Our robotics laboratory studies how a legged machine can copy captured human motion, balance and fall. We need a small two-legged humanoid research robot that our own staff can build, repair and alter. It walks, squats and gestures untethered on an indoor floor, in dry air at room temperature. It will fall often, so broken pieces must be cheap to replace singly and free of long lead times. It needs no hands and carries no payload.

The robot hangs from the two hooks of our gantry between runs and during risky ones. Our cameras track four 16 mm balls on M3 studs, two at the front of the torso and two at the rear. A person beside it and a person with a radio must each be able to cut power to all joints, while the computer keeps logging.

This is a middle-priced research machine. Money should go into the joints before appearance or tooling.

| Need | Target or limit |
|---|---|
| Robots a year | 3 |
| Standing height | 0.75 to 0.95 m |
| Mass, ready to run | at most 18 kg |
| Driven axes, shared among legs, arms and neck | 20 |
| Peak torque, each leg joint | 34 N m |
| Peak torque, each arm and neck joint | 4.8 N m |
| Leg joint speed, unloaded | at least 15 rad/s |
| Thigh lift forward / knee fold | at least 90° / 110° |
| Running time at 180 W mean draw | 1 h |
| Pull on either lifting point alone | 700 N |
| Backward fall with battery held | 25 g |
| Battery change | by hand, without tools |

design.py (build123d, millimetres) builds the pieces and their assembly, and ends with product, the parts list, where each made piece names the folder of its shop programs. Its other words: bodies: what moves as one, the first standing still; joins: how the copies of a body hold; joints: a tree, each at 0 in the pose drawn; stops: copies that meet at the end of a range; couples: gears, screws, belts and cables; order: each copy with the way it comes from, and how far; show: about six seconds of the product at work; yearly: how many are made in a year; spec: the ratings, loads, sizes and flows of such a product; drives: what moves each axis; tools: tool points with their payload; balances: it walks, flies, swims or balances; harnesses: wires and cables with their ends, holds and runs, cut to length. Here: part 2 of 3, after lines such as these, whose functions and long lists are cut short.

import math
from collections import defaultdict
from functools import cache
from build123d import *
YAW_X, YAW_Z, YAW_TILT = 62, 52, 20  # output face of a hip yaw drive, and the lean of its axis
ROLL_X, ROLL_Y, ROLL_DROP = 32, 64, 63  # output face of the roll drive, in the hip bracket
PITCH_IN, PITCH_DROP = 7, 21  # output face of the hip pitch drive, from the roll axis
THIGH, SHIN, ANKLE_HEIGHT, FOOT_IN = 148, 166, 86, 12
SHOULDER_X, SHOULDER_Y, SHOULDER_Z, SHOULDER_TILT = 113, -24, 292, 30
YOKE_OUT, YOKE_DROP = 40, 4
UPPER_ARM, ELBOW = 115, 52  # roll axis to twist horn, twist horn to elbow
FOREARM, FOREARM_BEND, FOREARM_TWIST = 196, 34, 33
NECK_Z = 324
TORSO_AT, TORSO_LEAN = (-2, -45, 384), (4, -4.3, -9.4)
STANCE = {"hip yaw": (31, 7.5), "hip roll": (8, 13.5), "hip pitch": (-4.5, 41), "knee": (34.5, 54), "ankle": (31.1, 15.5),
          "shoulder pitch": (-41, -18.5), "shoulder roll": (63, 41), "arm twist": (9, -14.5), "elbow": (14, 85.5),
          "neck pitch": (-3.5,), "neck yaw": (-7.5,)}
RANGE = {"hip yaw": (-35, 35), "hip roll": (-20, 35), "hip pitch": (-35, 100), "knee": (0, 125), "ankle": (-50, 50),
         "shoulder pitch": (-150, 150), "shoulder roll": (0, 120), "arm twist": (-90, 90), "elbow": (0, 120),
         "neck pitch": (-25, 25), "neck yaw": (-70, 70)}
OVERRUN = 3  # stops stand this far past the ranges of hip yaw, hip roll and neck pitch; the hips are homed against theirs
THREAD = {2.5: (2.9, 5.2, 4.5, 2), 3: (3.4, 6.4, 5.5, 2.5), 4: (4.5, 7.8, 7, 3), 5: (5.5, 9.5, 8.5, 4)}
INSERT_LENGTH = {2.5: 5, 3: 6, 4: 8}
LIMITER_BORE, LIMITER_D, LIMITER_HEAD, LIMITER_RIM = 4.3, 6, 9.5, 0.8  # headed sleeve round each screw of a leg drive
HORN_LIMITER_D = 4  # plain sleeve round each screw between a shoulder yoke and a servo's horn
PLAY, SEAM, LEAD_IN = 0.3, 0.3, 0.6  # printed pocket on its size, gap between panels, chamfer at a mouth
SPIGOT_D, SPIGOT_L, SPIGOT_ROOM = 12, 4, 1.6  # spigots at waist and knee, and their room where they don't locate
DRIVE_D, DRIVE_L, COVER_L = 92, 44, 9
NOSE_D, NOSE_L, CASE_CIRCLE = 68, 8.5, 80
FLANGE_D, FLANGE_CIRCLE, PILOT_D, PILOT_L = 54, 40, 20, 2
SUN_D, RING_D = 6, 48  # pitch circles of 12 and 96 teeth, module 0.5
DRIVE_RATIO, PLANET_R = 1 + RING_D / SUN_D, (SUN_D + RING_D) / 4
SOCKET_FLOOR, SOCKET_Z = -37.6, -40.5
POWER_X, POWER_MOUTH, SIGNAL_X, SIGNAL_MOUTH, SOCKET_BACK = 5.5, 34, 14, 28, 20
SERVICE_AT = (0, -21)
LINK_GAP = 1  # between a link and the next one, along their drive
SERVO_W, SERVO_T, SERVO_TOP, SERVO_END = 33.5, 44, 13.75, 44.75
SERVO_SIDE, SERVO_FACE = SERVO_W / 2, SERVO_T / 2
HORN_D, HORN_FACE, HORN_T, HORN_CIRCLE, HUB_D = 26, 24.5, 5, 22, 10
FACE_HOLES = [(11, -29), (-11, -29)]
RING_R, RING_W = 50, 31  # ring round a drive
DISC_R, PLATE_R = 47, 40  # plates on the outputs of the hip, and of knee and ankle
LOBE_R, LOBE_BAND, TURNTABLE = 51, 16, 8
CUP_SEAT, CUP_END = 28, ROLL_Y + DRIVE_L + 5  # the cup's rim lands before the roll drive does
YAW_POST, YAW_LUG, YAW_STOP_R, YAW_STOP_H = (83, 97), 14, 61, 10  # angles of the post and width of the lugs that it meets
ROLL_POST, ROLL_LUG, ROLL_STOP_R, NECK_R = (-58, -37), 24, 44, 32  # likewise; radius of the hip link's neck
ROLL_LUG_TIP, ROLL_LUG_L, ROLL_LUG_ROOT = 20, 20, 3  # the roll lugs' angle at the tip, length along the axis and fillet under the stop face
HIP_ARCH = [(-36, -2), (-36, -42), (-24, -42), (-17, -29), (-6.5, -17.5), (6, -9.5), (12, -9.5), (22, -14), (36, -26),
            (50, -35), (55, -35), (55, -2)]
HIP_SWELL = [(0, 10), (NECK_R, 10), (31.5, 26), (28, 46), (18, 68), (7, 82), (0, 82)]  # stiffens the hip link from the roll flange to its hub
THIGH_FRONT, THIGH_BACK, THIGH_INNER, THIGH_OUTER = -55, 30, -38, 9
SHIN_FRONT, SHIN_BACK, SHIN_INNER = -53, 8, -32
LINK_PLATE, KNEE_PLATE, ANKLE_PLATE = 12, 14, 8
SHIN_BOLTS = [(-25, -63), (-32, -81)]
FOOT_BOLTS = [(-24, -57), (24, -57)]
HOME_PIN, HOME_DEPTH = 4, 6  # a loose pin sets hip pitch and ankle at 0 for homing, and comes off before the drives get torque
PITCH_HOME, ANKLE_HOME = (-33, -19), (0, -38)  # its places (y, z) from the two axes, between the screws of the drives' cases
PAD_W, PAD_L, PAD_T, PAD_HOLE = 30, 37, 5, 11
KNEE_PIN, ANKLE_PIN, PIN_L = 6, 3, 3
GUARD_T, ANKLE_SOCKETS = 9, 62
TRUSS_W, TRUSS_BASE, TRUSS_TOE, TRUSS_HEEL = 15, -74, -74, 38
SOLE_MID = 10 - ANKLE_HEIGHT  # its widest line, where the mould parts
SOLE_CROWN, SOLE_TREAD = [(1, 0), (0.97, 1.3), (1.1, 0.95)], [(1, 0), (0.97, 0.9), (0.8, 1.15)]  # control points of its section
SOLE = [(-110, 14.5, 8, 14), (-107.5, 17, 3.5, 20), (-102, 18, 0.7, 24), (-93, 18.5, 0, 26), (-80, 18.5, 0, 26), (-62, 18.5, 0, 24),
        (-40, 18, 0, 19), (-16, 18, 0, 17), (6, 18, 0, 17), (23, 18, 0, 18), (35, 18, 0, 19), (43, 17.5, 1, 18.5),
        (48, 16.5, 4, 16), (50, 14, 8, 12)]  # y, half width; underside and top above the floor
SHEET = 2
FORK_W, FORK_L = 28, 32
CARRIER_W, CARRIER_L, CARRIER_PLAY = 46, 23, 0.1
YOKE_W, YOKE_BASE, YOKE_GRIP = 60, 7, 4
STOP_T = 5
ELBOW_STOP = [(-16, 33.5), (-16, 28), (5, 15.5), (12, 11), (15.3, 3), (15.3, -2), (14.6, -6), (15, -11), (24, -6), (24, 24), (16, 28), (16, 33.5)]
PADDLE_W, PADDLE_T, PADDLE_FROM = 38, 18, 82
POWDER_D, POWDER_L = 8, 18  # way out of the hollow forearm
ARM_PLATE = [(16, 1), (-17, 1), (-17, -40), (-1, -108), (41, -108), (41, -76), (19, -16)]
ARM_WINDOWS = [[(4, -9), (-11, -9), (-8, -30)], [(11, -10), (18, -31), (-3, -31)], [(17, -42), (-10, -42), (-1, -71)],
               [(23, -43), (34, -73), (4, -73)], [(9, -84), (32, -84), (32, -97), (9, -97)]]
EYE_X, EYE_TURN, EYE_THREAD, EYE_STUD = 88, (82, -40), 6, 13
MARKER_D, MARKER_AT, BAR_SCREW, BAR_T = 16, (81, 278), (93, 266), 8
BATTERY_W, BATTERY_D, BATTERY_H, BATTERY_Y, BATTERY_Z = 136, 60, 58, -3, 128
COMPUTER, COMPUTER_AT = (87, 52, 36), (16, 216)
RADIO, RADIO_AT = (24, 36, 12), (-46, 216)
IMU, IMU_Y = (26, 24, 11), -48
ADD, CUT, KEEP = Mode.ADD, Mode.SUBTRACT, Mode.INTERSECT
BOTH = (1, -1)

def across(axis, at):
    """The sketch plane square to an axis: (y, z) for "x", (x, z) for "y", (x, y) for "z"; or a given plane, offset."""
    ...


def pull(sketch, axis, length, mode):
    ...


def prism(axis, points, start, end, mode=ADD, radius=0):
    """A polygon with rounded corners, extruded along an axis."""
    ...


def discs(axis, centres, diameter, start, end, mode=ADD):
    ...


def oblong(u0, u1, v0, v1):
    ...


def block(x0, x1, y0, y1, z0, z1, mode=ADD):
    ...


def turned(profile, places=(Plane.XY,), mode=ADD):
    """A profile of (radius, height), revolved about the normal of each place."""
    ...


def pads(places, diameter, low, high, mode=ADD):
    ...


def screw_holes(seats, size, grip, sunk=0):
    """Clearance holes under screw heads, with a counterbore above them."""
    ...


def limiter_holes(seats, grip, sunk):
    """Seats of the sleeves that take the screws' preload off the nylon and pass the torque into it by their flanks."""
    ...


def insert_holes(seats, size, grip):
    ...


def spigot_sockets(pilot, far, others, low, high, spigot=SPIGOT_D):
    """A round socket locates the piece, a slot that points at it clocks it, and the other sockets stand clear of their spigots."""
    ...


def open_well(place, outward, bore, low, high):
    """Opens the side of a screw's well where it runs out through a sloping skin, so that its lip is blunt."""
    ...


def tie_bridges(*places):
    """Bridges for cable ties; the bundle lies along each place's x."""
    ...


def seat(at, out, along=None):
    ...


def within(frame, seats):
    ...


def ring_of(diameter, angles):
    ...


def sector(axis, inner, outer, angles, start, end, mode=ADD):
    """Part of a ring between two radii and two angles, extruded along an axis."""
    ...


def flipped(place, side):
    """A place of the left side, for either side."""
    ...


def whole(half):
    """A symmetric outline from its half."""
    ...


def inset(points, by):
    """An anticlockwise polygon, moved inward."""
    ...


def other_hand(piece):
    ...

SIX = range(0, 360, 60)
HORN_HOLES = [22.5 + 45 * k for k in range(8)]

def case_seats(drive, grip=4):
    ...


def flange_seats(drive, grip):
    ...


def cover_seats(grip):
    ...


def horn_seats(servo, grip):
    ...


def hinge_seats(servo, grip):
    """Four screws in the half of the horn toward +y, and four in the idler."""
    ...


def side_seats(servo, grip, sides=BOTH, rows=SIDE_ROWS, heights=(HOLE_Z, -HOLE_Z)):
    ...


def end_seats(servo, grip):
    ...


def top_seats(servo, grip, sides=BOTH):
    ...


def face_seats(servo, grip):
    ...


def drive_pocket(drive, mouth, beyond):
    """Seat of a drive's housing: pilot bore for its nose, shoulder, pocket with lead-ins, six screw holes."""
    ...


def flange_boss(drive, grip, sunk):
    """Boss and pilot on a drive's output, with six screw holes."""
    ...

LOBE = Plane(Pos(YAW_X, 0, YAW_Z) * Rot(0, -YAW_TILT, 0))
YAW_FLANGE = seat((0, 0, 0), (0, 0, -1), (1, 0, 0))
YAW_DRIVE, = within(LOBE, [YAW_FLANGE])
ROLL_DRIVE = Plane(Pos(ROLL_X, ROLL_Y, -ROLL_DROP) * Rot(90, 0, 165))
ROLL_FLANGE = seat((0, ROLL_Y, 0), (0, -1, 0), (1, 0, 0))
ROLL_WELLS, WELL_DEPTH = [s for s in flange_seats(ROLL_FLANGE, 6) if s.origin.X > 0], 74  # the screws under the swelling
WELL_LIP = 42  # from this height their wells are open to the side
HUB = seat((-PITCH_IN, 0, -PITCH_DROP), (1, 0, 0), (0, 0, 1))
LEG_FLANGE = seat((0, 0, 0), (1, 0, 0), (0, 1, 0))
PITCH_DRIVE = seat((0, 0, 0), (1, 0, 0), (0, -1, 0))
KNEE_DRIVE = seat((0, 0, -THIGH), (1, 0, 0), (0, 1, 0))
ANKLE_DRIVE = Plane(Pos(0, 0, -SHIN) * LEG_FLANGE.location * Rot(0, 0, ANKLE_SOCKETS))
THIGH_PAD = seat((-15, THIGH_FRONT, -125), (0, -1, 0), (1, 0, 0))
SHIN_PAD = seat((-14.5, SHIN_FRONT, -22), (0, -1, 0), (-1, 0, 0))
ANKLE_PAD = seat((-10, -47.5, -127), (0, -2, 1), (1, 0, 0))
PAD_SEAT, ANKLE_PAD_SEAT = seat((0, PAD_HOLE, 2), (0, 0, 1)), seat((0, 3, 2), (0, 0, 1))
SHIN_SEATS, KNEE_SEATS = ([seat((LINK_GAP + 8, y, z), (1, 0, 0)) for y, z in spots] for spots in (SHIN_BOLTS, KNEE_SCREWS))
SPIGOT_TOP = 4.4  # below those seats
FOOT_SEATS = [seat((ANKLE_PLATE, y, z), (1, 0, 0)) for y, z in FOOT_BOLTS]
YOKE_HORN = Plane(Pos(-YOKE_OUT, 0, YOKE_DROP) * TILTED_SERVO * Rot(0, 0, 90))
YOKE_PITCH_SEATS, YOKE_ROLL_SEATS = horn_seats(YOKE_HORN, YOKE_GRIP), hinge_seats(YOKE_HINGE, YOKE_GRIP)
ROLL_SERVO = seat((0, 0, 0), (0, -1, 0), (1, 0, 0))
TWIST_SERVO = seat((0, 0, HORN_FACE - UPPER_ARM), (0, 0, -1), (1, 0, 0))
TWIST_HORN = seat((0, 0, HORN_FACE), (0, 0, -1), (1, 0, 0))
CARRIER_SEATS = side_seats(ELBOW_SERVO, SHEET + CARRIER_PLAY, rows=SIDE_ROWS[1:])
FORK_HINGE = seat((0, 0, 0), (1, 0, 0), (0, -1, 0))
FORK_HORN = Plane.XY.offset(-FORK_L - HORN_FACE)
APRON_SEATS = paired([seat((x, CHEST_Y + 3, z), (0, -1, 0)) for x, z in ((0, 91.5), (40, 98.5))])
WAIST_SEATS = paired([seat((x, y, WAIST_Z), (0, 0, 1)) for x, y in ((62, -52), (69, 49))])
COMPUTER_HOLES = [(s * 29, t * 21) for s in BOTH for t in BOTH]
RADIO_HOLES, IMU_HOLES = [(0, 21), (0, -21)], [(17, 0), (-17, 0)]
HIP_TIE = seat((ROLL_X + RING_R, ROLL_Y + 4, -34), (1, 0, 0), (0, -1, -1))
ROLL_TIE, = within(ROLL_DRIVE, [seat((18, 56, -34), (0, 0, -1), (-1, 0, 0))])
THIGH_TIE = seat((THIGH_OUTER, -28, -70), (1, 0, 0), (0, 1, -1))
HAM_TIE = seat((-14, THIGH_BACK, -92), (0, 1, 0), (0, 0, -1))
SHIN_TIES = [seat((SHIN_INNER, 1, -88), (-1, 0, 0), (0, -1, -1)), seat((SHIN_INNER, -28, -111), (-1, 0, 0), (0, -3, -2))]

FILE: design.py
# ---- Legs

@cache
def make_left_hip_bracket():
    inner, outer = ROLL_X - RING_R, ROLL_X + RING_R
    with BuildPart() as part:
        turned([(0, -LINK_GAP), (LOBE_R - 1, -LINK_GAP), (LOBE_R + 1, -3), (LOBE_R + 1, 2 - TURNTABLE), (LOBE_R - 1, -TURNTABLE), (0, -TURNTABLE)])
        prism("z", [(-42, 30), (52, 5), (62, ROLL_Y + 2), (inner, ROLL_Y + 2)], -TURNTABLE, -LINK_GAP)
        with BuildPart():  # an arch over the thigh's sweep carries the hip pitch torque from the cup to the flange
            prism("y", HIP_ARCH, -32, ROLL_Y + 1)
            prism("x", [(-32, -2), (-32, -TURNTABLE), (14, -42), (ROLL_Y + 1, -42), (ROLL_Y + 1, -2)], -40, 70, KEEP)
            prism("z", [(-34, -32), (38, -32), (50, -8), (60, ROLL_Y + 1), (inner, ROLL_Y + 1), (-34, 40)], -50, 0, KEEP)
        prism("x", [(16, -TURNTABLE), (ROLL_Y + 1, -TURNTABLE), (ROLL_Y + 1, -19), (36, -19)], -16, 47)
        prism("x", [(28, -TURNTABLE), (ROLL_Y + 1, -TURNTABLE), (ROLL_Y + 1, -42), (54, -42)], inner, -2)
        with BuildSketch(across("y", CUP_END)):  # cup of the roll drive
            with Locations((ROLL_X, -ROLL_DROP)):
                Circle(RING_R)
            Polygon((inner, -ROLL_DROP), (outer, -ROLL_DROP), (outer, -24), (62, -LINK_GAP), (inner, -LINK_GAP))
        extrude(amount=CUP_END - ROLL_Y)
        prism("y", [(-28, -7), (-39, -7), (-39, -17), (-48, -14), (-51, -24), (-31, -31)], 13, 27, radius=1.5)  # inner lug
        with BuildPart(mode=CUT):  # behind the drive's seat the inner corner is left off, to clear the other hip
            block(inner - 1, ROLL_X - 10, ROLL_Y + CUP_SEAT, CUP_END, -ROLL_DROP, 0)
            discs("y", [(ROLL_X, -ROLL_DROP)], 2 * RING_R, ROLL_Y, CUP_END, CUT)
        prism(ROLL_DRIVE, oblong(-21, 27, 20, 60), ROLL_Y - CUP_END, -34, CUT)  # way out for the drive's plugs
        sector("z", LOBE_R + 1, YAW_STOP_R, YAW_POST, -TURNTABLE, YAW_STOP_H)  # posts that stop yaw and roll
        sector(across("y", ROLL_Y).shift_origin((ROLL_X, ROLL_Y, -ROLL_DROP)), NECK_R + 3, RING_R - 1, ROLL_POST, -1, 10)
        prism(ROLL_DRIVE, oblong(11, 25, 40, 60), -34, -24, radius=2)  # arm for the cable's tie
        drive_pocket(ROLL_DRIVE, CUP_SEAT, CUP_END - ROLL_Y)
        flange_boss(YAW_FLANGE, 6, 40)
        tie_bridges(HIP_TIE, ROLL_TIE)
    return part.part


def make_right_hip_bracket():
    return other_hand(make_left_hip_bracket())


@cache
def make_left_hip_link():
    outer, neck, toe = LINK_GAP + LINK_PLATE, ROLL_Y - 10, LINK_GAP + ROLL_LUG_L
    with BuildPart() as part:
        turned(HIP_SWELL, [ROLL_FLANGE])
        split(bisect_by=Plane.YZ)
        discs("y", [(0, 0)], 2 * NECK_R, neck, ROLL_Y - LINK_GAP)
        for way, post, end in zip((-1, 1), ROLL_POST, RANGE["hip roll"][::-1]):  # lugs that meet the bracket's post
            face = post + YAW_TILT - end + way * OVERRUN
            lug = [*ring_of(NECK_R, [face]), *ring_of(2 * ROLL_STOP_R, [face, face + way * ROLL_LUG_TIP]), *ring_of(2 * NECK_R - 1, [face + way * ROLL_LUG])]
            prism("y", lug[::way], ROLL_Y - toe, ROLL_Y - LINK_GAP)
            root = ring_of(2 * NECK_R, [face])[0]
            fillet([edge for edge in part.edges() if math.dist((edge.center().X, edge.center().Z), root) < 0.5], ROLL_LUG_ROOT)
        turned([(NECK_R, toe), (ROLL_STOP_R + 1, ROLL_Y - neck), (ROLL_STOP_R + 1, toe)], [ROLL_FLANGE], CUT)  # the lugs slope off to clear a hanging arm
        turned([(0, LINK_GAP), (DISC_R, LINK_GAP), (DISC_R, outer - 4), (DISC_R - 6, outer), (0, outer)], [HUB])
        prism("x", [(0, 20), (20, -52), (neck + 1, -30), (neck + 1, 30)], LINK_GAP - PITCH_IN, outer - PITCH_IN)
        flange_boss(HUB, 6, 40)
        flange_boss(ROLL_FLANGE, 6, 12)
        limiter_holes(ROLL_WELLS, 6, WELL_DEPTH)
        for place in ROLL_WELLS:
            open_well(place, (place.origin.X, 0, place.origin.Z), LIMITER_HEAD + PLAY, WELL_LIP, WELL_DEPTH)
        screw_holes(flange_seats(ROLL_FLANGE, 6), 4, 6, 110)
        discs("x", [(PITCH_HOME[0], PITCH_HOME[1] - PITCH_DROP)], HOME_PIN + PLAY, -PITCH_IN, outer, CUT)  # for the homing pin
    return part.part


def make_right_hip_link():
    return other_hand(make_left_hip_link())


def pad_pins(screw, pin):
    return [seat((s * (6 + pin / 2), screw.origin.Y, 0), (0, 0, 1)) for s in BOTH]


def pad_seat(place, screw, pin):
    """Insert under a pad, with a hole and a slot for its pins."""
    insert_holes(within(place, [screw]), 3, 2)
    spigot_sockets(*within(place, pad_pins(screw, pin)), [], -PIN_L - 0.6, 1, pin)


@cache
def make_left_thigh():
    middle = -THIGH / 2
    with BuildPart() as part:
        prism("x", [(-42, -26), (THIGH_FRONT, -58), (THIGH_FRONT, -140), (-49, -156), (0, -THIGH), (40, -119), (THIGH_BACK, -100),
                    (THIGH_BACK, -52), (40, -29), (0, -20)], THIGH_INNER, THIGH_OUTER)
        prism("y", [(-RING_W, -20), (THIGH_INNER, -56), (THIGH_INNER, -112), (-RING_W, -157), (0, -157), (0, -140), (THIGH_OUTER, -88),
                    (THIGH_OUTER, -20)], -60, 60, KEEP)
        chamfer(part.faces().sort_by(Axis.Y)[0].edges().filter_by(Axis.X, reverse=True), 2)
        block(-40, 10, THIGH_FRONT, 0, -160, -142, CUT)  # lets the shin's pad reach the thigh's
        prism("z", [(THIGH_OUTER, -18), (THIGH_OUTER, 50), (0, 50), (0, 6)], -THIGH, 0, CUT)  # the hip link and the knee plate sweep here
        ConvexPolyhedron([(-28, THIGH_FRONT - 1, -57), (12, THIGH_FRONT - 1, -73), (12, -44, -62), (12, -38, -26), (-17, -42, -26),
                          (-17, -60, -26), (12, -60, -26)], mode=CUT)  # scoop that clears the hip bracket
        ConvexPolyhedron([(-25, -56, -58), (-39, -56, -78), (-39, -43, -56), (-39, -38, -36), (-25, -56, -36), (-39, -56, -36)], mode=CUT)
        discs("x", [(0, 0), (0, -THIGH)], 2 * DISC_R + 4, 0, 20, CUT)
        discs("x", [(0, 0), (0, -THIGH)], 2 * RING_R, -RING_W, 0)
        prism("z", [(-RING_W, -40), (THIGH_INNER, -36), (-DRIVE_L, -24), (-DRIVE_L, 22), (THIGH_INNER, THIGH_BACK), (-RING_W, THIGH_BACK)],
              middle - 38, middle + 38)  # hood over the leads
        with BuildPart(mode=CUT):  # hollow between the rings
            prism("x", oblong(THIGH_FRONT + 10, THIGH_BACK - 4, -104, -54), THIGH_INNER + 4, -4, radius=5)
            discs("x", [(0, 0), (0, -THIGH)], 2 * RING_R + 2, -50, 20, CUT)
        block(1.5 - DRIVE_L, -RING_W, -18, 18, middle - 34, middle + 34, CUT)
        for way in BOTH:  # windows at the plugs
            block(-DRIVE_L, THIGH_INNER, -18, 18, middle + way * 20, middle + way * 34, CUT)
        drive_pocket(PITCH_DRIVE, RING_W, 50)
        drive_pocket(KNEE_DRIVE, RING_W, 50)
        prism("x", oblong(-14, 12, -93, -77), -6, 12, CUT, 7)  # the leg harness enters here
        prism("y", oblong(-33, -19, -76, -57), THIGH_BACK - 6, THIGH_BACK + 2, CUT, 5)  # the ankle's leads leave here
        discs("x", [PITCH_HOME], HOME_PIN + PLAY, -HOME_DEPTH, 1, CUT)  # for the homing pin
        pad_seat(THIGH_PAD, PAD_SEAT, KNEE_PIN)
        tie_bridges(THIGH_TIE, HAM_TIE)
    return part.part


def make_right_thigh():
    return other_hand(make_left_thigh())


@cache
def make_left_knee_plate():
    with BuildPart() as part:
        with BuildSketch(across("x", LINK_GAP)) as outline:
            Circle(PLATE_R)
            Polygon((-RING_R, 2), (-DISC_R, -95), (SHIN_BACK - 2, -95), (SHIN_BACK + 2, -62), *ring_of(2 * PLATE_R, [-30, 135]))
            fillet(outline.vertices().group_by(Axis.Y)[0], 6)
        extrude(amount=KNEE_PLATE - LINK_GAP)
        chamfer(part.faces().sort_by(Axis.X)[-1].edges(), 3)
        flange_boss(LEG_FLANGE, 6, 10)
        screw_holes(SHIN_SEATS, 5, 8, 8)
        screw_holes(KNEE_SEATS, 4, 8, 8)
        spigot_sockets(*KNEE_SEATS, SHIN_SEATS, -8, SPIGOT_L - 8)  # for the shin; 34 N m puts 19 MPa on the two that locate
    return part.part


def make_right_knee_plate():
    return other_hand(make_left_knee_plate())


@cache
def make_left_shin():
    with BuildPart() as part:
        prism("x", [(SHIN_FRONT, -17), (SHIN_FRONT, -92), (-42, -116), (-53, -138), (-48, -156), (0, -SHIN), (41, -138), (SHIN_BACK, -94),
                    (SHIN_BACK, -17)], SHIN_INNER, LINK_GAP)
        fillet([e for e in part.faces().sort_by(Axis.X)[0].edges() if e.center().Y < -40], 5)
        prism("y", [(0, -104), (8, -112), (8, -130), (0, -138)], -47, -22)  # outer cheek above the ankle plate
        discs("x", [(0, 0)], 2 * RING_R + 3, -50, 20, CUT)
        discs("x", [(0, -SHIN)], 2 * RING_R, -RING_W + 3, 0)
        discs("x", [(0, -SHIN)], 2 * DISC_R - 3, 0, 20, CUT)
        drive_pocket(ANKLE_DRIVE, RING_W - 3, 50)
        prism("y", oblong(-26, -9, -92, -60), -12, 20, CUT, 4)  # lightening pocket
        spigot = SPIGOT_D / 2
        turned([(0, -8), (spigot, -8), (spigot, -5), (spigot - LEAD_IN, -SPIGOT_TOP), (0, -SPIGOT_TOP)], SHIN_SEATS + KNEE_SEATS)
        insert_holes(KNEE_SEATS, 4, SPIGOT_TOP)
        screw_holes(SHIN_SEATS, 5, 42)
        discs("x", [(ANKLE_HOME[0], ANKLE_HOME[1] - SHIN)], HOME_PIN + PLAY, -HOME_DEPTH, 1, CUT)  # for the homing pin
        pad_seat(SHIN_PAD, PAD_SEAT, KNEE_PIN)
        pad_seat(ANKLE_PAD, ANKLE_PAD_SEAT, ANKLE_PIN)
        tie_bridges(*SHIN_TIES)
    return part.part


def make_right_shin():
    return other_hand(make_left_shin())


def make_shin_plate():
    with BuildPart() as part:
        prism("z", [(-5, -53), (-40, -42), (-48, -95), (-16, -89)], 0, SHEET, radius=1.5)
        discs("z", SHIN_BOLTS, THREAD[5][0], 0, SHEET, CUT)
    return part.part


def front_pad(width, length, screw, pin):
    with BuildPart() as part:
        prism("z", oblong(-width / 2, width / 2, -length / 2, length / 2), 0, PAD_T, radius=2)
        chamfer(part.edges().group_by(Axis.Z)[-1], 1)
        turned([(0, -PIN_L), (pin / 2 - 0.4, -PIN_L), (pin / 2, 0.4 - PIN_L), (pin / 2, 0), (0, 0)], pad_pins(screw, pin))
        screw_holes([screw], 3, 2, PAD_T)
    return part.part


def make_knee_pad():
    """The pads of thigh and shin meet when the knee is stretched past straight."""
    return front_pad(PAD_W, PAD_L, PAD_SEAT, KNEE_PIN)


def make_ankle_pad():
    return front_pad(20, 20, ANKLE_PAD_SEAT, ANKLE_PIN)


def make_ankle_guard():
    rim, top = DRIVE_D / 2, -DRIVE_L - GUARD_T
    with BuildPart() as part:
        turned([(0, -DRIVE_L), (rim, -DRIVE_L), (rim, top), (31, top), (24, top + 3), (0, top + 3)])
        fillet(part.edges().group_by(Axis.Z)[0].filter_by(GeomType.CIRCLE).sort_by(SortBy.RADIUS)[-1], 8)
        discs("z", [(0, 0)], 68, -DRIVE_L - 3, -DRIVE_L, CUT)
        block(-17, 17, 20, 50, -DRIVE_L - 0.6, -DRIVE_L, CUT)  # way in for the leads
        screw_holes(cover_seats(3), 3, 3, GUARD_T)
    return part.part


def make_ankle_plate():
    """Lies flat: z runs from the drive's output face outward, y up."""
    land = FOOT_IN - TRUSS_W / 2
    with BuildPart() as part:
        with BuildSketch(Plane.XY.offset(-land)) as outline:
            Circle(PLATE_R)
            Polygon((-21, -20), (-21, -47), (-31, -50), (-31, -63), (31, -63), (31, -50), (21, -47), (21, -20))
            fillet([v for v in outline.vertices() if abs(v.X) < 22 and v.Y < 0], 6)
            fillet([v for v in outline.vertices() if abs(v.X) > 30 and v.Y < -40], 3)
        extrude(amount=land + ANKLE_PLATE)
        block(-40, 40, -RING_R - 2, 40, -land, LINK_GAP, CUT)
        discs("z", [(0, 0)], FLANGE_D, 0, LINK_GAP)
        discs("z", [(0, 0)], PILOT_D - 0.1, -PILOT_L, 0)
        chamfer(part.edges().filter_by_position(Axis.Z, -PILOT_L, -PILOT_L), 0.4)
        screw_holes(flange_seats(Plane.XY, 4), 4, 4, ANKLE_PLATE)
        discs("z", FOOT_BOLTS, THREAD[5][0], -land, ANKLE_PLATE, CUT)
        discs("z", [ANKLE_HOME], HOME_PIN + 0.1, 0, ANKLE_PLATE, CUT)  # for the homing pin
    return part.part


def make_foot_truss():
    """Lies flat: x backward, y up, the origin on the ankle's axis."""
    with BuildPart() as part:
        with BuildSketch() as outline:
            Polygon((TRUSS_TOE, TRUSS_BASE), (TRUSS_HEEL, TRUSS_BASE), (TRUSS_HEEL, -64), (31, -45), (0, -45), (0, -42), (-35, -42), (TRUSS_TOE, -65))
            Circle(RING_R + 2, mode=CUT)
            fillet(outline.vertices(), 1.5)
        extrude(amount=TRUSS_W / 2, both=True)
        for window in ([(-71, -69), (-32, -69), (-32, -46)], [(-22, -69), (22, -69), (14, -57), (-14, -57)]):
            prism("z", window, -TRUSS_W, TRUSS_W, CUT, 3.5)
        discs("z", FOOT_BOLTS, 5, -TRUSS_W, TRUSS_W, CUT)
    return part.part


def make_sole():
    """Rounded across, so that it rolls in place of an ankle roll axis."""
    with BuildPart() as part:
        for y, half, low, high in SOLE:
            with BuildSketch(across("y", y)):
                with BuildLine():
                    for run, level, hull in ((half, high, SOLE_CROWN), (-half, low, SOLE_TREAD)):
                        rise = level - ANKLE_HEIGHT - SOLE_MID
                        Bezier(*[(run * u, SOLE_MID + rise * v) for u, v in whole(hull)])
                make_face()
        loft()
        block(-TRUSS_W / 2, TRUSS_W / 2, TRUSS_TOE - PLAY, TRUSS_HEEL + PLAY, TRUSS_BASE, -50, CUT)
    return part.part


# ---- Arms

def make_shoulder_yoke():
    root = YOKE_HORN.offset(HORN_FACE)
    plan = Plane(root.origin, x_dir=(0, 1, 0), z_dir=Vector(0, 1, 0).cross(root.z_dir))
    with BuildPart() as part:
        prism("y", [(-52, 14), (-44, 18), (-24, 12), (0, 14), (0, -17), (-28, -15), (-40, -10)], -YOKE_W / 2, YOKE_W / 2, radius=2)
        prism(plan, whole([(18, 0), (YOKE_W / 2, 11), (YOKE_W / 2, 70)]), -50, 50, KEEP)
        prism(plan, whole([(17, YOKE_BASE), (HORN_FACE - 1.5, 10.5), (HORN_FACE - 1.5, 15), (HORN_FACE, 17), (HORN_FACE, 70)]), -50, 50, CUT)
        discs("y", [(0, 0)], HUB_D + PLAY, -40, 40, CUT)
        pads([root], HUB_D + PLAY, -1, 2.5, CUT)
        screw_holes(YOKE_PITCH_SEATS + YOKE_ROLL_SEATS, 2.5, YOKE_GRIP, 4)
        pads(YOKE_PITCH_SEATS + YOKE_ROLL_SEATS, HORN_LIMITER_D, -YOKE_GRIP, 0, CUT)
    return part.part


def make_arm_plate():
    """Lies flat: x backward, y up the arm."""
    holes = side_seats(ROLL_SERVO, 0, (1,)) + side_seats(TWIST_SERVO, 0, (1,))
    with BuildPart() as part:
        prism("z", ARM_PLATE, 0, SHEET, radius=4)
        for window in ARM_WINDOWS:
            prism("z", window, 0, SHEET, CUT, 1.5)
        discs("z", [(h.origin.Y, h.origin.Z) for h in holes], THREAD[2.5][0], 0, SHEET, CUT)
    return part.part


def make_shoulder_stop():
    """Meets the yoke just past the end of the roll."""
    with BuildPart() as part:
        prism("y", [(4, SERVO_TOP), (19, SERVO_TOP), (21, 24), (17, 24), (4, 17)], -16, 16, radius=0.8)
        screw_holes(top_seats(ROLL_SERVO, 2, (1,)), 2.5, 2, 12)
    return part.part


def channel(inside, length, width, top, axis, way):
    """A U of sheet: its back's outer face at the height top, its legs toward way."""
    out = inside / 2 + SHEET
    with BuildSketch(across(axis, -width / 2)) as outline:
        Polygon(*whole([(inside / 2, top + way * SHEET), (inside / 2, top + way * length), (out, top + way * length), (out, top)]))
        fillet([v for v in outline.vertices() if abs(v.Y - top - way * SHEET) < 0.01], SHEET)
        fillet([v for v in outline.vertices() if abs(v.Y - top) < 0.01], 2 * SHEET)
    pull(outline.sketch, axis, width, ADD)


def make_elbow_carrier():
    with BuildPart() as part:
        channel(SERVO_W + 2 * CARRIER_PLAY, CARRIER_L, CARRIER_W, 0, "x", -1)
        fillet(part.edges().filter_by(Axis.Y).group_by(Axis.Z)[0], 3)
        discs("z", [(0, 0)], HUB_D + PLAY, -SHEET, 0, CUT)
        screw_holes(horn_seats(TWIST_HORN, SHEET) + CARRIER_SEATS, 2.5, SHEET)
    return part.part


def make_hinge_fork():
    with BuildPart() as part:
        channel(2 * HORN_FACE, FORK_L, FORK_W, -FORK_L, "y", 1)
        fillet(part.edges().filter_by(Axis.X).group_by(Axis.Z)[-1], 2)
        discs("x", [(0, 0)], HUB_D + PLAY, -30, 30, CUT)
        discs("z", [(0, 0)], HUB_D + PLAY, -FORK_L, SHEET - FORK_L, CUT)
        screw_holes(hinge_seats(FORK_HINGE, SHEET) + horn_seats(FORK_HORN, SHEET), 2.5, SHEET)
    return part.part


def make_elbow_stop():
    """Lies flat: x backward, y up the arm. Its nose meets the fork when the elbow is stretched past straight."""
    with BuildPart() as part:
        prism("z", ELBOW_STOP, 0, STOP_T, radius=1)
        discs("z", [(x, -y) for x, y in FACE_HOLES], THREAD[2.5][0], 0, STOP_T, CUT)
    return part.part


PADDLE = Plane(Pos(0, 0, -FORK_L) * Rot(180 - FOREARM_BEND, 0, 0) * Rot(0, 0, FOREARM_TWIST))


def forearm_root(wall, start):
    """The facets that lead from the fork's seat to the paddle."""
    x, y = HORN_FACE + SHEET - wall, FORK_W / 2 + 1 - wall
    u, v = PADDLE_W / 2 - wall, PADDLE_T / 2 - wall
    return [(a, b, -FORK_L - start) for a, b in oblong(-x, x, -y - start * 0.6, y - 4 - start * 0.7)] + \
           [PADDLE.from_local_coords((a, b, PADDLE_FROM)) for a, b in oblong(-u, u, -v, v)]


@cache
def make_left_forearm():
    flat = Plane(PADDLE.origin, x_dir=PADDLE.x_dir, z_dir=-PADDLE.y_dir)
    tip, holes = FOREARM - PADDLE_W / 2, [(12, 128), (-12, 128)]
    with BuildPart() as part:
        with BuildSketch(flat):
            Polygon(*oblong(-PADDLE_W / 2, PADDLE_W / 2, PADDLE_FROM, tip))
            with Locations((0, tip)):
                Circle(PADDLE_W / 2)
        extrude(amount=PADDLE_T / 2, both=True)
        fillet([e for f in part.faces().filter_by(flat) for e in f.edges() if flat.to_local_coords(e.center()).Y > PADDLE_FROM + 1], 2)
        ConvexPolyhedron(forearm_root(0, 0))
        ConvexPolyhedron(forearm_root(4, 11), mode=CUT)  # hollow
        prism(PADDLE, oblong(4 - PADDLE_W / 2, PADDLE_W / 2 - 4, 4 - PADDLE_T / 2, PADDLE_T / 2 - 4), PADDLE_FROM, tip, CUT)
        for band in (PADDLE_FROM + 42, PADDLE_FROM + 54):  # two fine grooves run across each edge
            for side in BOTH:
                prism(PADDLE, oblong(*sorted((side * (PADDLE_W / 2 - 0.6), side * PADDLE_W)), -PADDLE_T, PADDLE_T), band, band + 1, CUT)
        discs(flat, holes, 4, -PADDLE_T, PADDLE_T, CUT)
        pads([PADDLE], POWDER_D, -POWDER_D / 2, POWDER_L, CUT)  # the powder leaves here, along the paddle's axis
        insert_holes(horn_seats(FORK_HORN, SHEET), 2.5, SHEET)
    return part.part


def make_right_forearm():
    return other_hand(make_left_forearm())


# ---- The bought leg drive, part by part; its inside is that of drives of this class

def make_drive_housing():
    """Two concentric walls: the stator sits round the inner one, the gears inside it."""
    nose, rim, end = NOSE_D / 2, DRIVE_D / 2, COVER_L - DRIVE_L
    with BuildPart() as part:
        turned([(28.5, -1.5), (nose - 0.5, -1.5), (nose, -2), (nose, -NOSE_L), (rim - 0.5, -NOSE_L), (rim, -9), (rim, end), (44.5, end),
                (44.5, -17), (30, -17), (30, -30.5), (8, -30.5), (8, -25.5), (27, -25.5), (27, -12), (28.5, -12), (28.5, -8),
                (30.5, -8), (30.5, -3), (28.5, -3)])
        pads(case_seats(Plane.XY, 0), 4, -7.5, 0, CUT)
    return part.part


def make_drive_cover():
    rim, start = DRIVE_D / 2, COVER_L - DRIVE_L
    with BuildPart() as part:
        turned([(0, -DRIVE_L), (rim - 1, -DRIVE_L), (rim, 1 - DRIVE_L), (rim, start), (37, start), (37, 1.5 - DRIVE_L), (0, 1.5 - DRIVE_L)])
        block(-18.5, 18.5, SOCKET_BACK - 1.5, 38, -DRIVE_L, SOCKET_FLOOR + 0.8)
        block(-17.2, 17.2, SOCKET_BACK, 50, -DRIVE_L, SOCKET_FLOOR, CUT)
        with Locations((*SERVICE_AT, -DRIVE_L)):
            Box(12, 8, 6, mode=CUT)
        pads(cover_seats(0), 3, -7.5, 0, CUT)
        heads = [seat((x, y, -DRIVE_L), (0, 0, -1)) for x, y in ring_of(CASE_CIRCLE + 2, (30, 150, 210, 330))]  # the cover's own screws
        turned(oblong(2.2, 2.7, -1, 0), heads, CUT)
        pads(heads, 2, -1, 0, CUT)
    return part.part


def make_drive_stator():
    with BuildPart() as part:
        turned(oblong(30, 40.5, -29, -19))
        with Locations((0, 0, -24)):  # 36 teeth, each with its coil
            with PolarLocations(36.5, 36, 5):
                Box(10, 1.6, 10, mode=CUT)
            with PolarLocations(35.5, 36):
                Box(7, 4.8, 13)
    return part.part


def make_drive_rotor():
    """Bell with its magnets, shaft and sun."""
    with BuildPart() as part:
        turned([(0, -12), (SUN_D / 2, -12), (SUN_D / 2, -25), (4, -25), (4, -31), (41, -31), (41, -19), (44, -19), (44, -32.5),
                (3, -32.5), (3, -30), (0, -30)])
        discs("z", ring_of(48, SIX), 16, -33, -30, CUT)
        with Locations((0, 0, -24)), PolarLocations(41.5, 42):  # gaps between the 42 magnets
            Box(2.5, 1, 10, mode=CUT)
    return part.part


def make_drive_output():
    """Planet carrier with the output flange."""
    with BuildPart() as part:
        turned([(0, -2.5), (PILOT_D / 2, -2.5), (PILOT_D / 2, 0), (FLANGE_D / 2, 0), (FLANGE_D / 2, -3), (25, -3), (25, -8), (23.5, -8),
                (23.5, -11.5), (0, -11.5)])
        discs("z", ring_of(2 * PLANET_R, (90, 210, 330)), 6, -21.5, -11.5)
        turned(oblong(6, 19, -24.5, -21.5))
        pads(flange_seats(Plane.XY, 0), 4, -8, 0, CUT)
    return part.part


def sleeve(bore, outside, low, high):
    with BuildPart() as part:
        turned(oblong(bore / 2, outside / 2, low, high))
    return part.part


def make_drive_ring_gear():
    return sleeve(RING_D, 54, -21, -12)


def make_drive_planet():
    return sleeve(6, (RING_D - SUN_D) / 2 - 0.4, -21, -12)


def make_drive_roller_bearing():
    return sleeve(50, 61, -8, -3)  # crossed rollers, 50 x 61 x 5


def make_drive_rotor_bearing():
    return sleeve(8, 16, -30.5, -25.5)  # 688

def make_drive_encoder_magnet():
    return sleeve(0, 6, -32.5, -30)


def make_drive_board():
    """Driver with its bridge and controller; the encoder chip faces the rotor's magnet."""
    face = COVER_L - DRIVE_L
    with BuildPart() as part:
        discs("z", [(0, 0)], 89, face, face + 1.2)
        with Locations(Plane.XY.offset(face - 0.5)):
            Box(10, 10, 1)
            with PolarLocations(30, 6, 195, 180):
                Box(6, 5, 1)
        block(-2, 2, -2, 2, face + 1.2, face + 2)
    return part.part


def make_drive_power_socket():
    with BuildPart() as part:  # two XT30, side by side
        block(-2 * POWER_X, 2 * POWER_X, SOCKET_BACK + 4, POWER_MOUTH, -DRIVE_L, SOCKET_FLOOR)
    return part.part


def make_drive_signal_socket():
    with BuildPart() as part:  # two JST GH 3 on one strip
        block(-SIGNAL_X - 3, SIGNAL_X + 3, SOCKET_BACK, SIGNAL_MOUTH, -DRIVE_L, SOCKET_FLOOR)
        block(-2 * POWER_X, 2 * POWER_X, SOCKET_BACK + 4, POWER_MOUTH, -DRIVE_L, SOCKET_FLOOR, CUT)
    return part.part


def make_drive_service_socket():
    with BuildPart() as part:
        with Locations((*SERVICE_AT, COVER_L / 2 - DRIVE_L)):
            Box(12, 8, COVER_L)
    return part.part


# ---- Other bought pieces

SERVO_TAPS = side_seats(Plane.XY, 0) + end_seats(Plane.XY, 0) + top_seats(Plane.XY, 0) + face_seats(Plane.XY, 0)


def make_servo_case():
    with BuildPart() as part:
        block(-SERVO_SIDE, SERVO_SIDE, -SERVO_END, SERVO_TOP, -SERVO_FACE, SERVO_FACE)
        chamfer(part.edges().filter_by(Axis.Z), 2)
        for side in BOTH:
            discs("z", [(0, 0)], HORN_D + 0.1, side * (HORN_FACE - HORN_T - 0.1), side * SERVO_FACE, CUT)
            discs("z", [(0, 0)], 8.1, side * 8, side * SERVO_FACE, CUT)
            corners = [seat((s * 13, y, side * SERVO_FACE), (0, 0, side)) for s in BOTH for y in (SERVO_TOP - 3.75, 3.75 - SERVO_END)]
            turned(oblong(1.7, 2.2, -1, 0), corners, CUT)  # the case's own screws
            with BuildSketch(Plane.XY.offset(side * 8)):  # seams of the three shells
                Polygon(*oblong(-20, 20, -50, 20))
                Polygon(*inset(oblong(-SERVO_SIDE, SERVO_SIDE, -SERVO_END, SERVO_TOP), 0.3), mode=CUT)
            extrude(amount=0.2, both=True, mode=CUT)
        pads(SERVO_TAPS, 2.5, -5, 0, CUT)
    return part.part


def make_servo_horn():
    with BuildPart() as part:
        turned([(0, 9), (4, 9), (4, HORN_FACE - HORN_T), (HORN_D / 2, HORN_FACE - HORN_T), (HORN_D / 2, HORN_FACE), (HUB_D / 2, HORN_FACE),
                (HUB_D / 2, HORN_FACE + 1.6), (HUB_D / 2 - 0.4, HORN_FACE + 2), (3, HORN_FACE + 2), (3, HORN_FACE + 1), (0, HORN_FACE + 1)])
        discs("z", ring_of(HORN_CIRCLE, HORN_HOLES), 2.5, HORN_FACE - HORN_T, HORN_FACE, CUT)
    return part.part


def make_screw(size, length):
    _, _, head, key = THREAD[size]
    with BuildPart() as part:
        turned([(0, -length), (size / 2, -length), (size / 2, 0), (head / 2, 0), (head / 2, 0.9 * size), (head / 2 - 0.1 * size, size), (0, size)])
        with BuildSketch(Plane.XY.offset(size)):
            RegularPolygon(key / 2, 6, major_radius=False)
        extrude(amount=-0.55 * size, mode=CUT)
    return part.part


def make_insert(size):
    return sleeve(size, size + 1, -INSERT_LENGTH[size], 0)


def make_limiter(length):
    with BuildPart() as part:
        turned([(LIMITER_BORE / 2, -length), (LIMITER_D / 2, -length), (LIMITER_D / 2, -LIMITER_RIM), (LIMITER_HEAD / 2, -LIMITER_RIM),
                (LIMITER_HEAD / 2, 0), (LIMITER_BORE / 2, 0)])
    return part.part


def make_horn_limiter():
    """Takes an M2.5's preload off the nylon, so that the yoke grips its horn metal on metal."""
    return sleeve(THREAD[2.5][0], HORN_LIMITER_D, -YOKE_GRIP, 0)


def make_thumb_screw():
    with BuildPart() as part:
        turned([(0, -10), (2, -10), (2, 0), (4, 0), (4, 4), (8, 4), (8, 7), (7.5, 7.5), (0, 7.5)])
    return part.part


def make_nut(size, flats, height, collar=0):
    with BuildPart() as part:
        with BuildSketch():
            RegularPolygon(flats / 2, 6, major_radius=False, rotation=30)
        extrude(amount=height)
        if collar:
            discs("z", [(0, 0)], flats - 0.6, height, height + collar)
        discs("z", [(0, 0)], size, 0, height + collar, CUT)
    return part.part


def make_lifting_eye():
    with BuildPart() as part:
        turned([(0, -EYE_STUD), (EYE_THREAD / 2, -EYE_STUD), (EYE_THREAD / 2, 0), (7, 0), (7, 3), (4, 7), (0, 7)])
        with Locations(Plane.XZ.shift_origin((0, 0, 17))):
            Torus(10.5, 2.3)
    return part.part


def make_marker():
    with BuildPart() as part:
        turned([(0, -BAR_T - 6), (1.5, -BAR_T - 6), (1.5, 0), (4, 0), (4, 5), (0, 5)])
        with Locations((0, 0, MARKER_D / 2 + 3)):
            Sphere(MARKER_D / 2)
    return part.part


def make_battery():
    with BuildPart() as part:
        block(-BATTERY_W / 2, BATTERY_W / 2, 0, BATTERY_D, 0, BATTERY_H)
        fillet(part.edges(), 3)
    return part.part


def make_computer():
    width, depth, height = COMPUTER
    with BuildPart() as part:
        prism("z", oblong(-width / 2, width / 2, -depth / 2, depth / 2 - 1), 0, 2, radius=3)
        block(-width / 2, width / 2, -16, 16, 2, 14)
        block(-24, 24, -20, 20, 14, height)
        with Locations((0, 0, 22)), GridLocations(4, 0, 11, 1):  # fins under the fan
            Box(2, 40, 9, mode=CUT)
        turned(oblong(7, 18, 26, height), mode=CUT)
        discs("z", COMPUTER_HOLES, 3.2, 0, 2, CUT)
    return part.part


def flanged_box(size, holes):
    with BuildPart() as part:
        prism("z", oblong(-size[0] / 2, size[0] / 2, -size[1] / 2, size[1] / 2), 0, size[2], radius=2)
        with BuildSketch():
            SlotCenterPoint((0, 0), holes[0], 7)
        extrude(amount=2)
        discs("z", holes, 3.2, 0, 2, CUT)
    return part.part


def make_radio_stop():
    return flanged_box(RADIO, RADIO_HOLES)


def make_inertial_unit():
    return flanged_box(IMU, IMU_HOLES)


def make_stop_button():
    with BuildPart() as part:
        turned([(0, -22), (7.5, -22), (7.5, -9), (8, -9), (8, 0), (10, 0), (10, 3), (6, 3), (6, 8), (12, 8), (12, 13), (9, 16), (0, 16)])
    return part.part


def make_start_button():
    with BuildPart() as part:
        turned([(0, -16), (5, -16), (5, -9), (6, -9), (6, 0), (7.5, 0), (7, 2), (4, 2), (4, 3.5), (0, 3.5)])
    return part.part


def make_power_switch():
    with BuildPart() as part:
        block(-10.5, 10.5, -7.5, 7.5, 0, 2)
        block(-9.5, 9.5, -6.35, 6.35, -11, 0)
        prism("y", [(-8.3, 2), (8.3, 2), (8.3, 5.1), (-8.3, 3.1)], -5, 5)
        for x in (-3.5, 3.5):
            block(x - 0.4, x + 0.4, -2.4, 2.4, -17.1, -11)
    return part.part


# ---- The robot: frames, copies, bodies, joints and the order of assembly

AT, BODIES, FRAME, UNITS, PLUGGED_AFTER = defaultdict(list), defaultdict(list), {}, {}, {}
JOINS, JOINTS, COUPLES, DRIVES, ORDER = [], [], [], [], []
FRAME["torso"] = Pos(TORSO_AT) * Rot(*TORSO_LEAN)
SIDES = ((1, "left"), (-1, "right"))
UP, DOWN, AHEAD, BEHIND = (0, 0, 1), (0, 0, -1), (0, -1, 0), (0, 1, 0)
DRIVE_CASE = ["Drive housing", "Drive cover", "Drive stator", "Drive ring gear", "Drive roller bearing", "Drive rotor bearing", "Drive board",
              "Drive power socket", "Drive signal socket", "Drive service socket"]


def point(body, local):
    return [round(v, 3) for v in (FRAME[body] * Pos(Vector(local))).position]


def way(body, local):
    return [round(v, 6) for v in (Rot(*FRAME[body].orientation) * Pos(Vector(local).normalized())).position]


def copy(piece, body, place=Plane.XY, frame=None):
    AT[piece].append(FRAME[frame or body] * place.location)
    BODIES[body].append(f"{piece}-{len(AT[piece])}")
    return BODIES[body][-1]


def put(steps, copies, body, *moves):
    """A step of the order; each move is (direction in the body, length), from the place outward."""
    steps.append({"put": [copies] if isinstance(copies, str) else copies})
    if len(moves) == 1:
        steps[-1].update({"from": way(body, moves[0][0]), "travel": moves[0][1]})
    elif moves:
        steps[-1]["path"] = [[round(length * v, 4) for v in way(body, direction)] for direction, length in moves]
    return copies


def group(name, steps):
    ORDER.append({"group": name, "steps": steps})
    return "@" + name


def fit_along(steps, piece, body, seats, travel):
    batches = defaultdict(list)
    for place in seats:
        batches[tuple(round(v, 5) for v in place.z_dir)].append(copy(piece, body, place))
    return [name for direction, names in batches.items() for name in put(steps, names, body, (direction, travel))]


def screws(steps, body, seats, size, length, side=1):
    return fit_along(steps, f"Screw M{size}x{length}", body, [flipped(s, side) for s in seats], length + 60)


def inserts(steps, host, body, seats, size, grip, side=1):
    names = fit_along(steps, f"Insert M{size}", body, [flipped(s, side).offset(-grip) for s in seats], 40)
    JOINS.extend([name, host, "press"] for name in names)  # knurled brass, melted in with a hot iron


def limiters(steps, host, body, side, cases=(), flanges=()):
    """Each M4 clamps its sleeve to the drive with 2.2 kN, so an output holds 40 N m by friction, metal on metal; the nylon sees 9 MPa."""
    for drives, seats, grip in ((cases, case_seats, 4), (flanges, flange_seats, 6)):
        names = fit_along(steps, f"Limiter M4x{grip}", body, [flipped(s, side) for drive in drives for s in seats(drive, grip)], 120)
        JOINS.extend([name, host, "press"] for name in names)  # knurled, melted in like the inserts


def sleeved(piece, body, side, cases=(), flanges=()):
    steps = []
    limiters(steps, put(steps, copy(piece, body), body), body, side, cases, flanges)
    return group(piece.lower(), steps)


def hinge(hand, kind, parent, child, base, axis):
    name, angle = f"{hand} {kind}".strip(), STANCE[kind][hand == "right"]
    FRAME[child] = FRAME[parent] * base * Location((0, 0, 0), axis, angle)
    JOINTS.append({"name": name, "type": "hinge", "on": parent, "moves": child, "at": point(child, (0, 0, 0)), "axis": way(child, axis),
                   "range": [end - angle for end in RANGE[kind]]})


# The rated torques of drives and servos are estimates: a third of the peak.

def leg_drive(joint, side, case_body, case, output_body, output):
    case, output, rotor_body = flipped(case, side), flipped(output, side), joint + " rotor"
    UNITS[joint] = unit = {piece: copy(piece, case_body, case) for piece in DRIVE_CASE}
    rotor = [copy(piece, rotor_body, case, case_body) for piece in ("Drive rotor", "Drive encoder magnet")]
    carrier = [copy("Drive output", output_body, output)]  # the planets also spin on its pins
    carrier += [copy("Drive planet", output_body, Plane(output.location * Pos(x, y))) for x, y in ring_of(2 * PLANET_R, (90, 210, 330))]
    names = [*unit.values(), *rotor, *carrier]
    unit.update(body=case_body, place=case)
    driven = next(j for j in JOINTS if j["name"] == joint)
    JOINTS.append({"name": rotor_body, "type": "hinge", "on": case_body, "moves": rotor_body, "at": point(case_body, case.offset(-28).origin),
                   "axis": driven["axis"]})
    COUPLES.append({"follows": rotor_body, "drive": joint, "ratio": DRIVE_RATIO if driven["on"] == case_body else -DRIVE_RATIO,
                    "between": [rotor[0], carrier[1]], "unit": True})
    DRIVES.append({"joint": joint, "by": [unit["Drive stator"], rotor[0]], "rated": 11, "peak": 34, "speed": 1146, "brake": False})
    return names


def servo(joint, side, case_body, case, horn_body, horn, idler=False):
    case, horn = flipped(case, side), flipped(horn, side)
    names = [copy("Servo case", case_body, case), copy("Servo horn", horn_body, horn)]
    if idler:
        names.append(copy("Servo horn", horn_body, Plane(horn.location * Rot(0, 180, 0))))
    UNITS[joint] = {"case": names[0], "body": case_body, "place": case}
    DRIVES.append({"joint": joint, "by": names[:2], "rated": 1.6, "peak": 4.8, "speed": 361, "brake": False})
    return names


def lying(x):
    """A flat piece, stood up in a link's side plane."""
    return Plane.YZ.offset(x)


def skeleton():
    for s, hand in SIDES:
        hinge(hand, "hip yaw", "torso", f"{hand} hip", flipped(LOBE, s).location, (0, 0, s))
        hinge(hand, "hip roll", f"{hand} hip", f"{hand} hip link", Pos(s * ROLL_X, 0, -ROLL_DROP) * Rot(0, s * YAW_TILT, 0), (0, -s, 0))
        hinge(hand, "hip pitch", f"{hand} hip link", f"{hand} thigh", Pos(-s * PITCH_IN, 0, -PITCH_DROP), (-1, 0, 0))
        hinge(hand, "knee", f"{hand} thigh", f"{hand} shin", Pos(0, 0, -THIGH), (1, 0, 0))
        hinge(hand, "ankle", f"{hand} shin", f"{hand} foot", Pos(0, 0, -SHIN), (-1, 0, 0))
        hinge(hand, "shoulder pitch", "torso", f"{hand} yoke", Pos(s * SHOULDER_X, SHOULDER_Y, SHOULDER_Z) * Rot(0, -s * SHOULDER_TILT, 0), (-1, 0, 0))
        FRAME[f"{hand} yoke"] *= Rot(0, s * SHOULDER_TILT, 0) * Pos(s * YOKE_OUT, 0, -YOKE_DROP)
        hinge(hand, "shoulder roll", f"{hand} yoke", f"{hand} upper arm", Pos(), (0, -s, 0))
        hinge(hand, "arm twist", f"{hand} upper arm", f"{hand} elbow link", Pos(0, 0, -UPPER_ARM), (0, 0, -s))
        hinge(hand, "elbow", f"{hand} elbow link", f"{hand} forearm", Pos(0, 0, -ELBOW), (-1, 0, 0))
    hinge("", "neck pitch", "torso", "neck", Pos(0, SHOULDER_Y, NECK_Z), (1, 0, 0))
    hinge("", "neck yaw", "neck", "head", Pos(), UP)


def with_pads(steps, host, body, side, *places):
    for piece, place, screw in places:
        inserts(steps, host, body, within(place, [screw]), 3, 2, side)
        put(steps, copy(piece, body, flipped(place, side)), body, (place.z_dir, 20))
        screws(steps, body, within(place, [screw]), 3, 8, side)


def build_pelvis():
    pelvis = put(ORDER, copy("Pelvis", "torso"), "torso")
    inserts(ORDER, pelvis, "torso", APRON_SEATS, 3, 2)
    inserts(ORDER, pelvis, "torso", WAIST_SEATS, 4, 4)
    for s, hand in SIDES:
        limiters(ORDER, pelvis, "torso", s, [YAW_DRIVE])
        put(ORDER, leg_drive(f"{hand} hip yaw", s, "torso", YAW_DRIVE, f"{hand} hip", YAW_FLANGE), "torso", (flipped(LOBE, s).z_dir, 110))
        PLUGGED_AFTER[f"{hand} hip yaw"] = screws(ORDER, "torso", case_seats(YAW_DRIVE), 4, 10, s)[-1]


def build_leg(s, hand):
    hip, link, thigh, shin, foot = (f"{hand} {name}" for name in ("hip", "hip link", "thigh", "shin", "foot"))
    outward, inward, title = (s, 0, 0), (-s, 0, 0), hand.title()

    put(ORDER, sleeved(f"{title} hip bracket", hip, s, [ROLL_DRIVE], [YAW_FLANGE]), hip, (DOWN, 40))
    screws(ORDER, hip, flange_seats(YAW_FLANGE, 6), 4, 12, s)
    put(ORDER, leg_drive(f"{hand} hip roll", s, hip, ROLL_DRIVE, link, ROLL_FLANGE), hip, (BEHIND, 45))
    screws(ORDER, hip, case_seats(ROLL_DRIVE), 4, 10, s)
    steps = []
    host = put(steps, copy(f"{title} hip link", link), link)
    limiters(steps, host, link, s, flanges=[HUB])
    for place in flange_seats(ROLL_FLANGE, 6):
        moves = ((AHEAD, WELL_DEPTH - 1), (outward, 50)) if place.origin.X > 0 else ((AHEAD, 11), (inward, 50))
        JOINS.append([put(steps, copy("Limiter M4x6", link, flipped(place, s)), link, *moves), host, "press"])
    put(ORDER, group(link, steps), link, (AHEAD, 140))
    screws(ORDER, link, flange_seats(ROLL_FLANGE, 6), 4, 12, s)

    steps = []
    host = put(steps, copy(f"{title} thigh", thigh), thigh)
    with_pads(steps, host, thigh, s, ("Knee pad", THIGH_PAD, PAD_SEAT))
    limiters(steps, host, thigh, s, [PITCH_DRIVE, KNEE_DRIVE])
    put(steps, leg_drive(f"{hand} hip pitch", s, thigh, PITCH_DRIVE, link, HUB), thigh, (inward, 60))
    put(steps, leg_drive(f"{hand} knee", s, thigh, KNEE_DRIVE, shin, LEG_FLANGE), thigh, (inward, 60))
    screws(steps, thigh, case_seats(PITCH_DRIVE) + case_seats(KNEE_DRIVE), 4, 10, s)
    put(ORDER, group(thigh, steps), thigh, (inward, PILOT_L + 0.5), (DOWN, 120))
    screws(ORDER, link, flange_seats(HUB, 6), 4, 12, s)
    put(ORDER, sleeved(f"{title} knee plate", shin, s, flanges=[LEG_FLANGE]), shin, (outward, 40))
    screws(ORDER, shin, flange_seats(LEG_FLANGE, 6), 4, 12, s)

    steps = []
    host = put(steps, copy(f"{title} shin", shin), shin)
    with_pads(steps, host, shin, s, ("Knee pad", SHIN_PAD, PAD_SEAT), ("Ankle pad", ANKLE_PAD, ANKLE_PAD_SEAT))
    inserts(steps, host, shin, KNEE_SEATS, 4, SPIGOT_TOP, s)
    limiters(steps, host, shin, s, [ANKLE_DRIVE])
    put(steps, leg_drive(f"{hand} ankle", s, shin, ANKLE_DRIVE, foot, LEG_FLANGE), shin, (inward, 60))
    screws(steps, shin, case_seats(ANKLE_DRIVE), 4, 10, s)
    put(ORDER, group(shin, steps), shin, (inward, 5), (DOWN, 80))
    screws(ORDER, shin, KNEE_SEATS, 4, 12, s)
    screws(ORDER, shin, SHIN_SEATS, 5, 50, s)
    put(ORDER, copy("Shin plate", shin, lying(s * (SHIN_INNER - SHEET / 2) - SHEET / 2)), shin, (inward, 40))
    fit_along(ORDER, "Lock nut", shin, [seat((s * (SHIN_INNER - SHEET), y, z), inward) for y, z in SHIN_BOLTS], 40)

    steps = []
    truss = put(steps, copy("Foot truss", foot, lying(-s * FOOT_IN)), foot)
    JOINS.append([put(steps, copy("Sole", foot, Plane.XY.shift_origin((-s * FOOT_IN, 0, 0))), foot, (DOWN, 30)), truss, "glue"])
    put(steps, copy("Ankle plate", foot, flipped(LEG_FLANGE, s)), foot, (outward, 40))
    screws(steps, foot, FOOT_SEATS, 5, 25, s)
    put(ORDER, group(foot, steps), foot, (outward, 70))
    screws(ORDER, foot, flange_seats(LEG_FLANGE, 4), 4, 10, s)
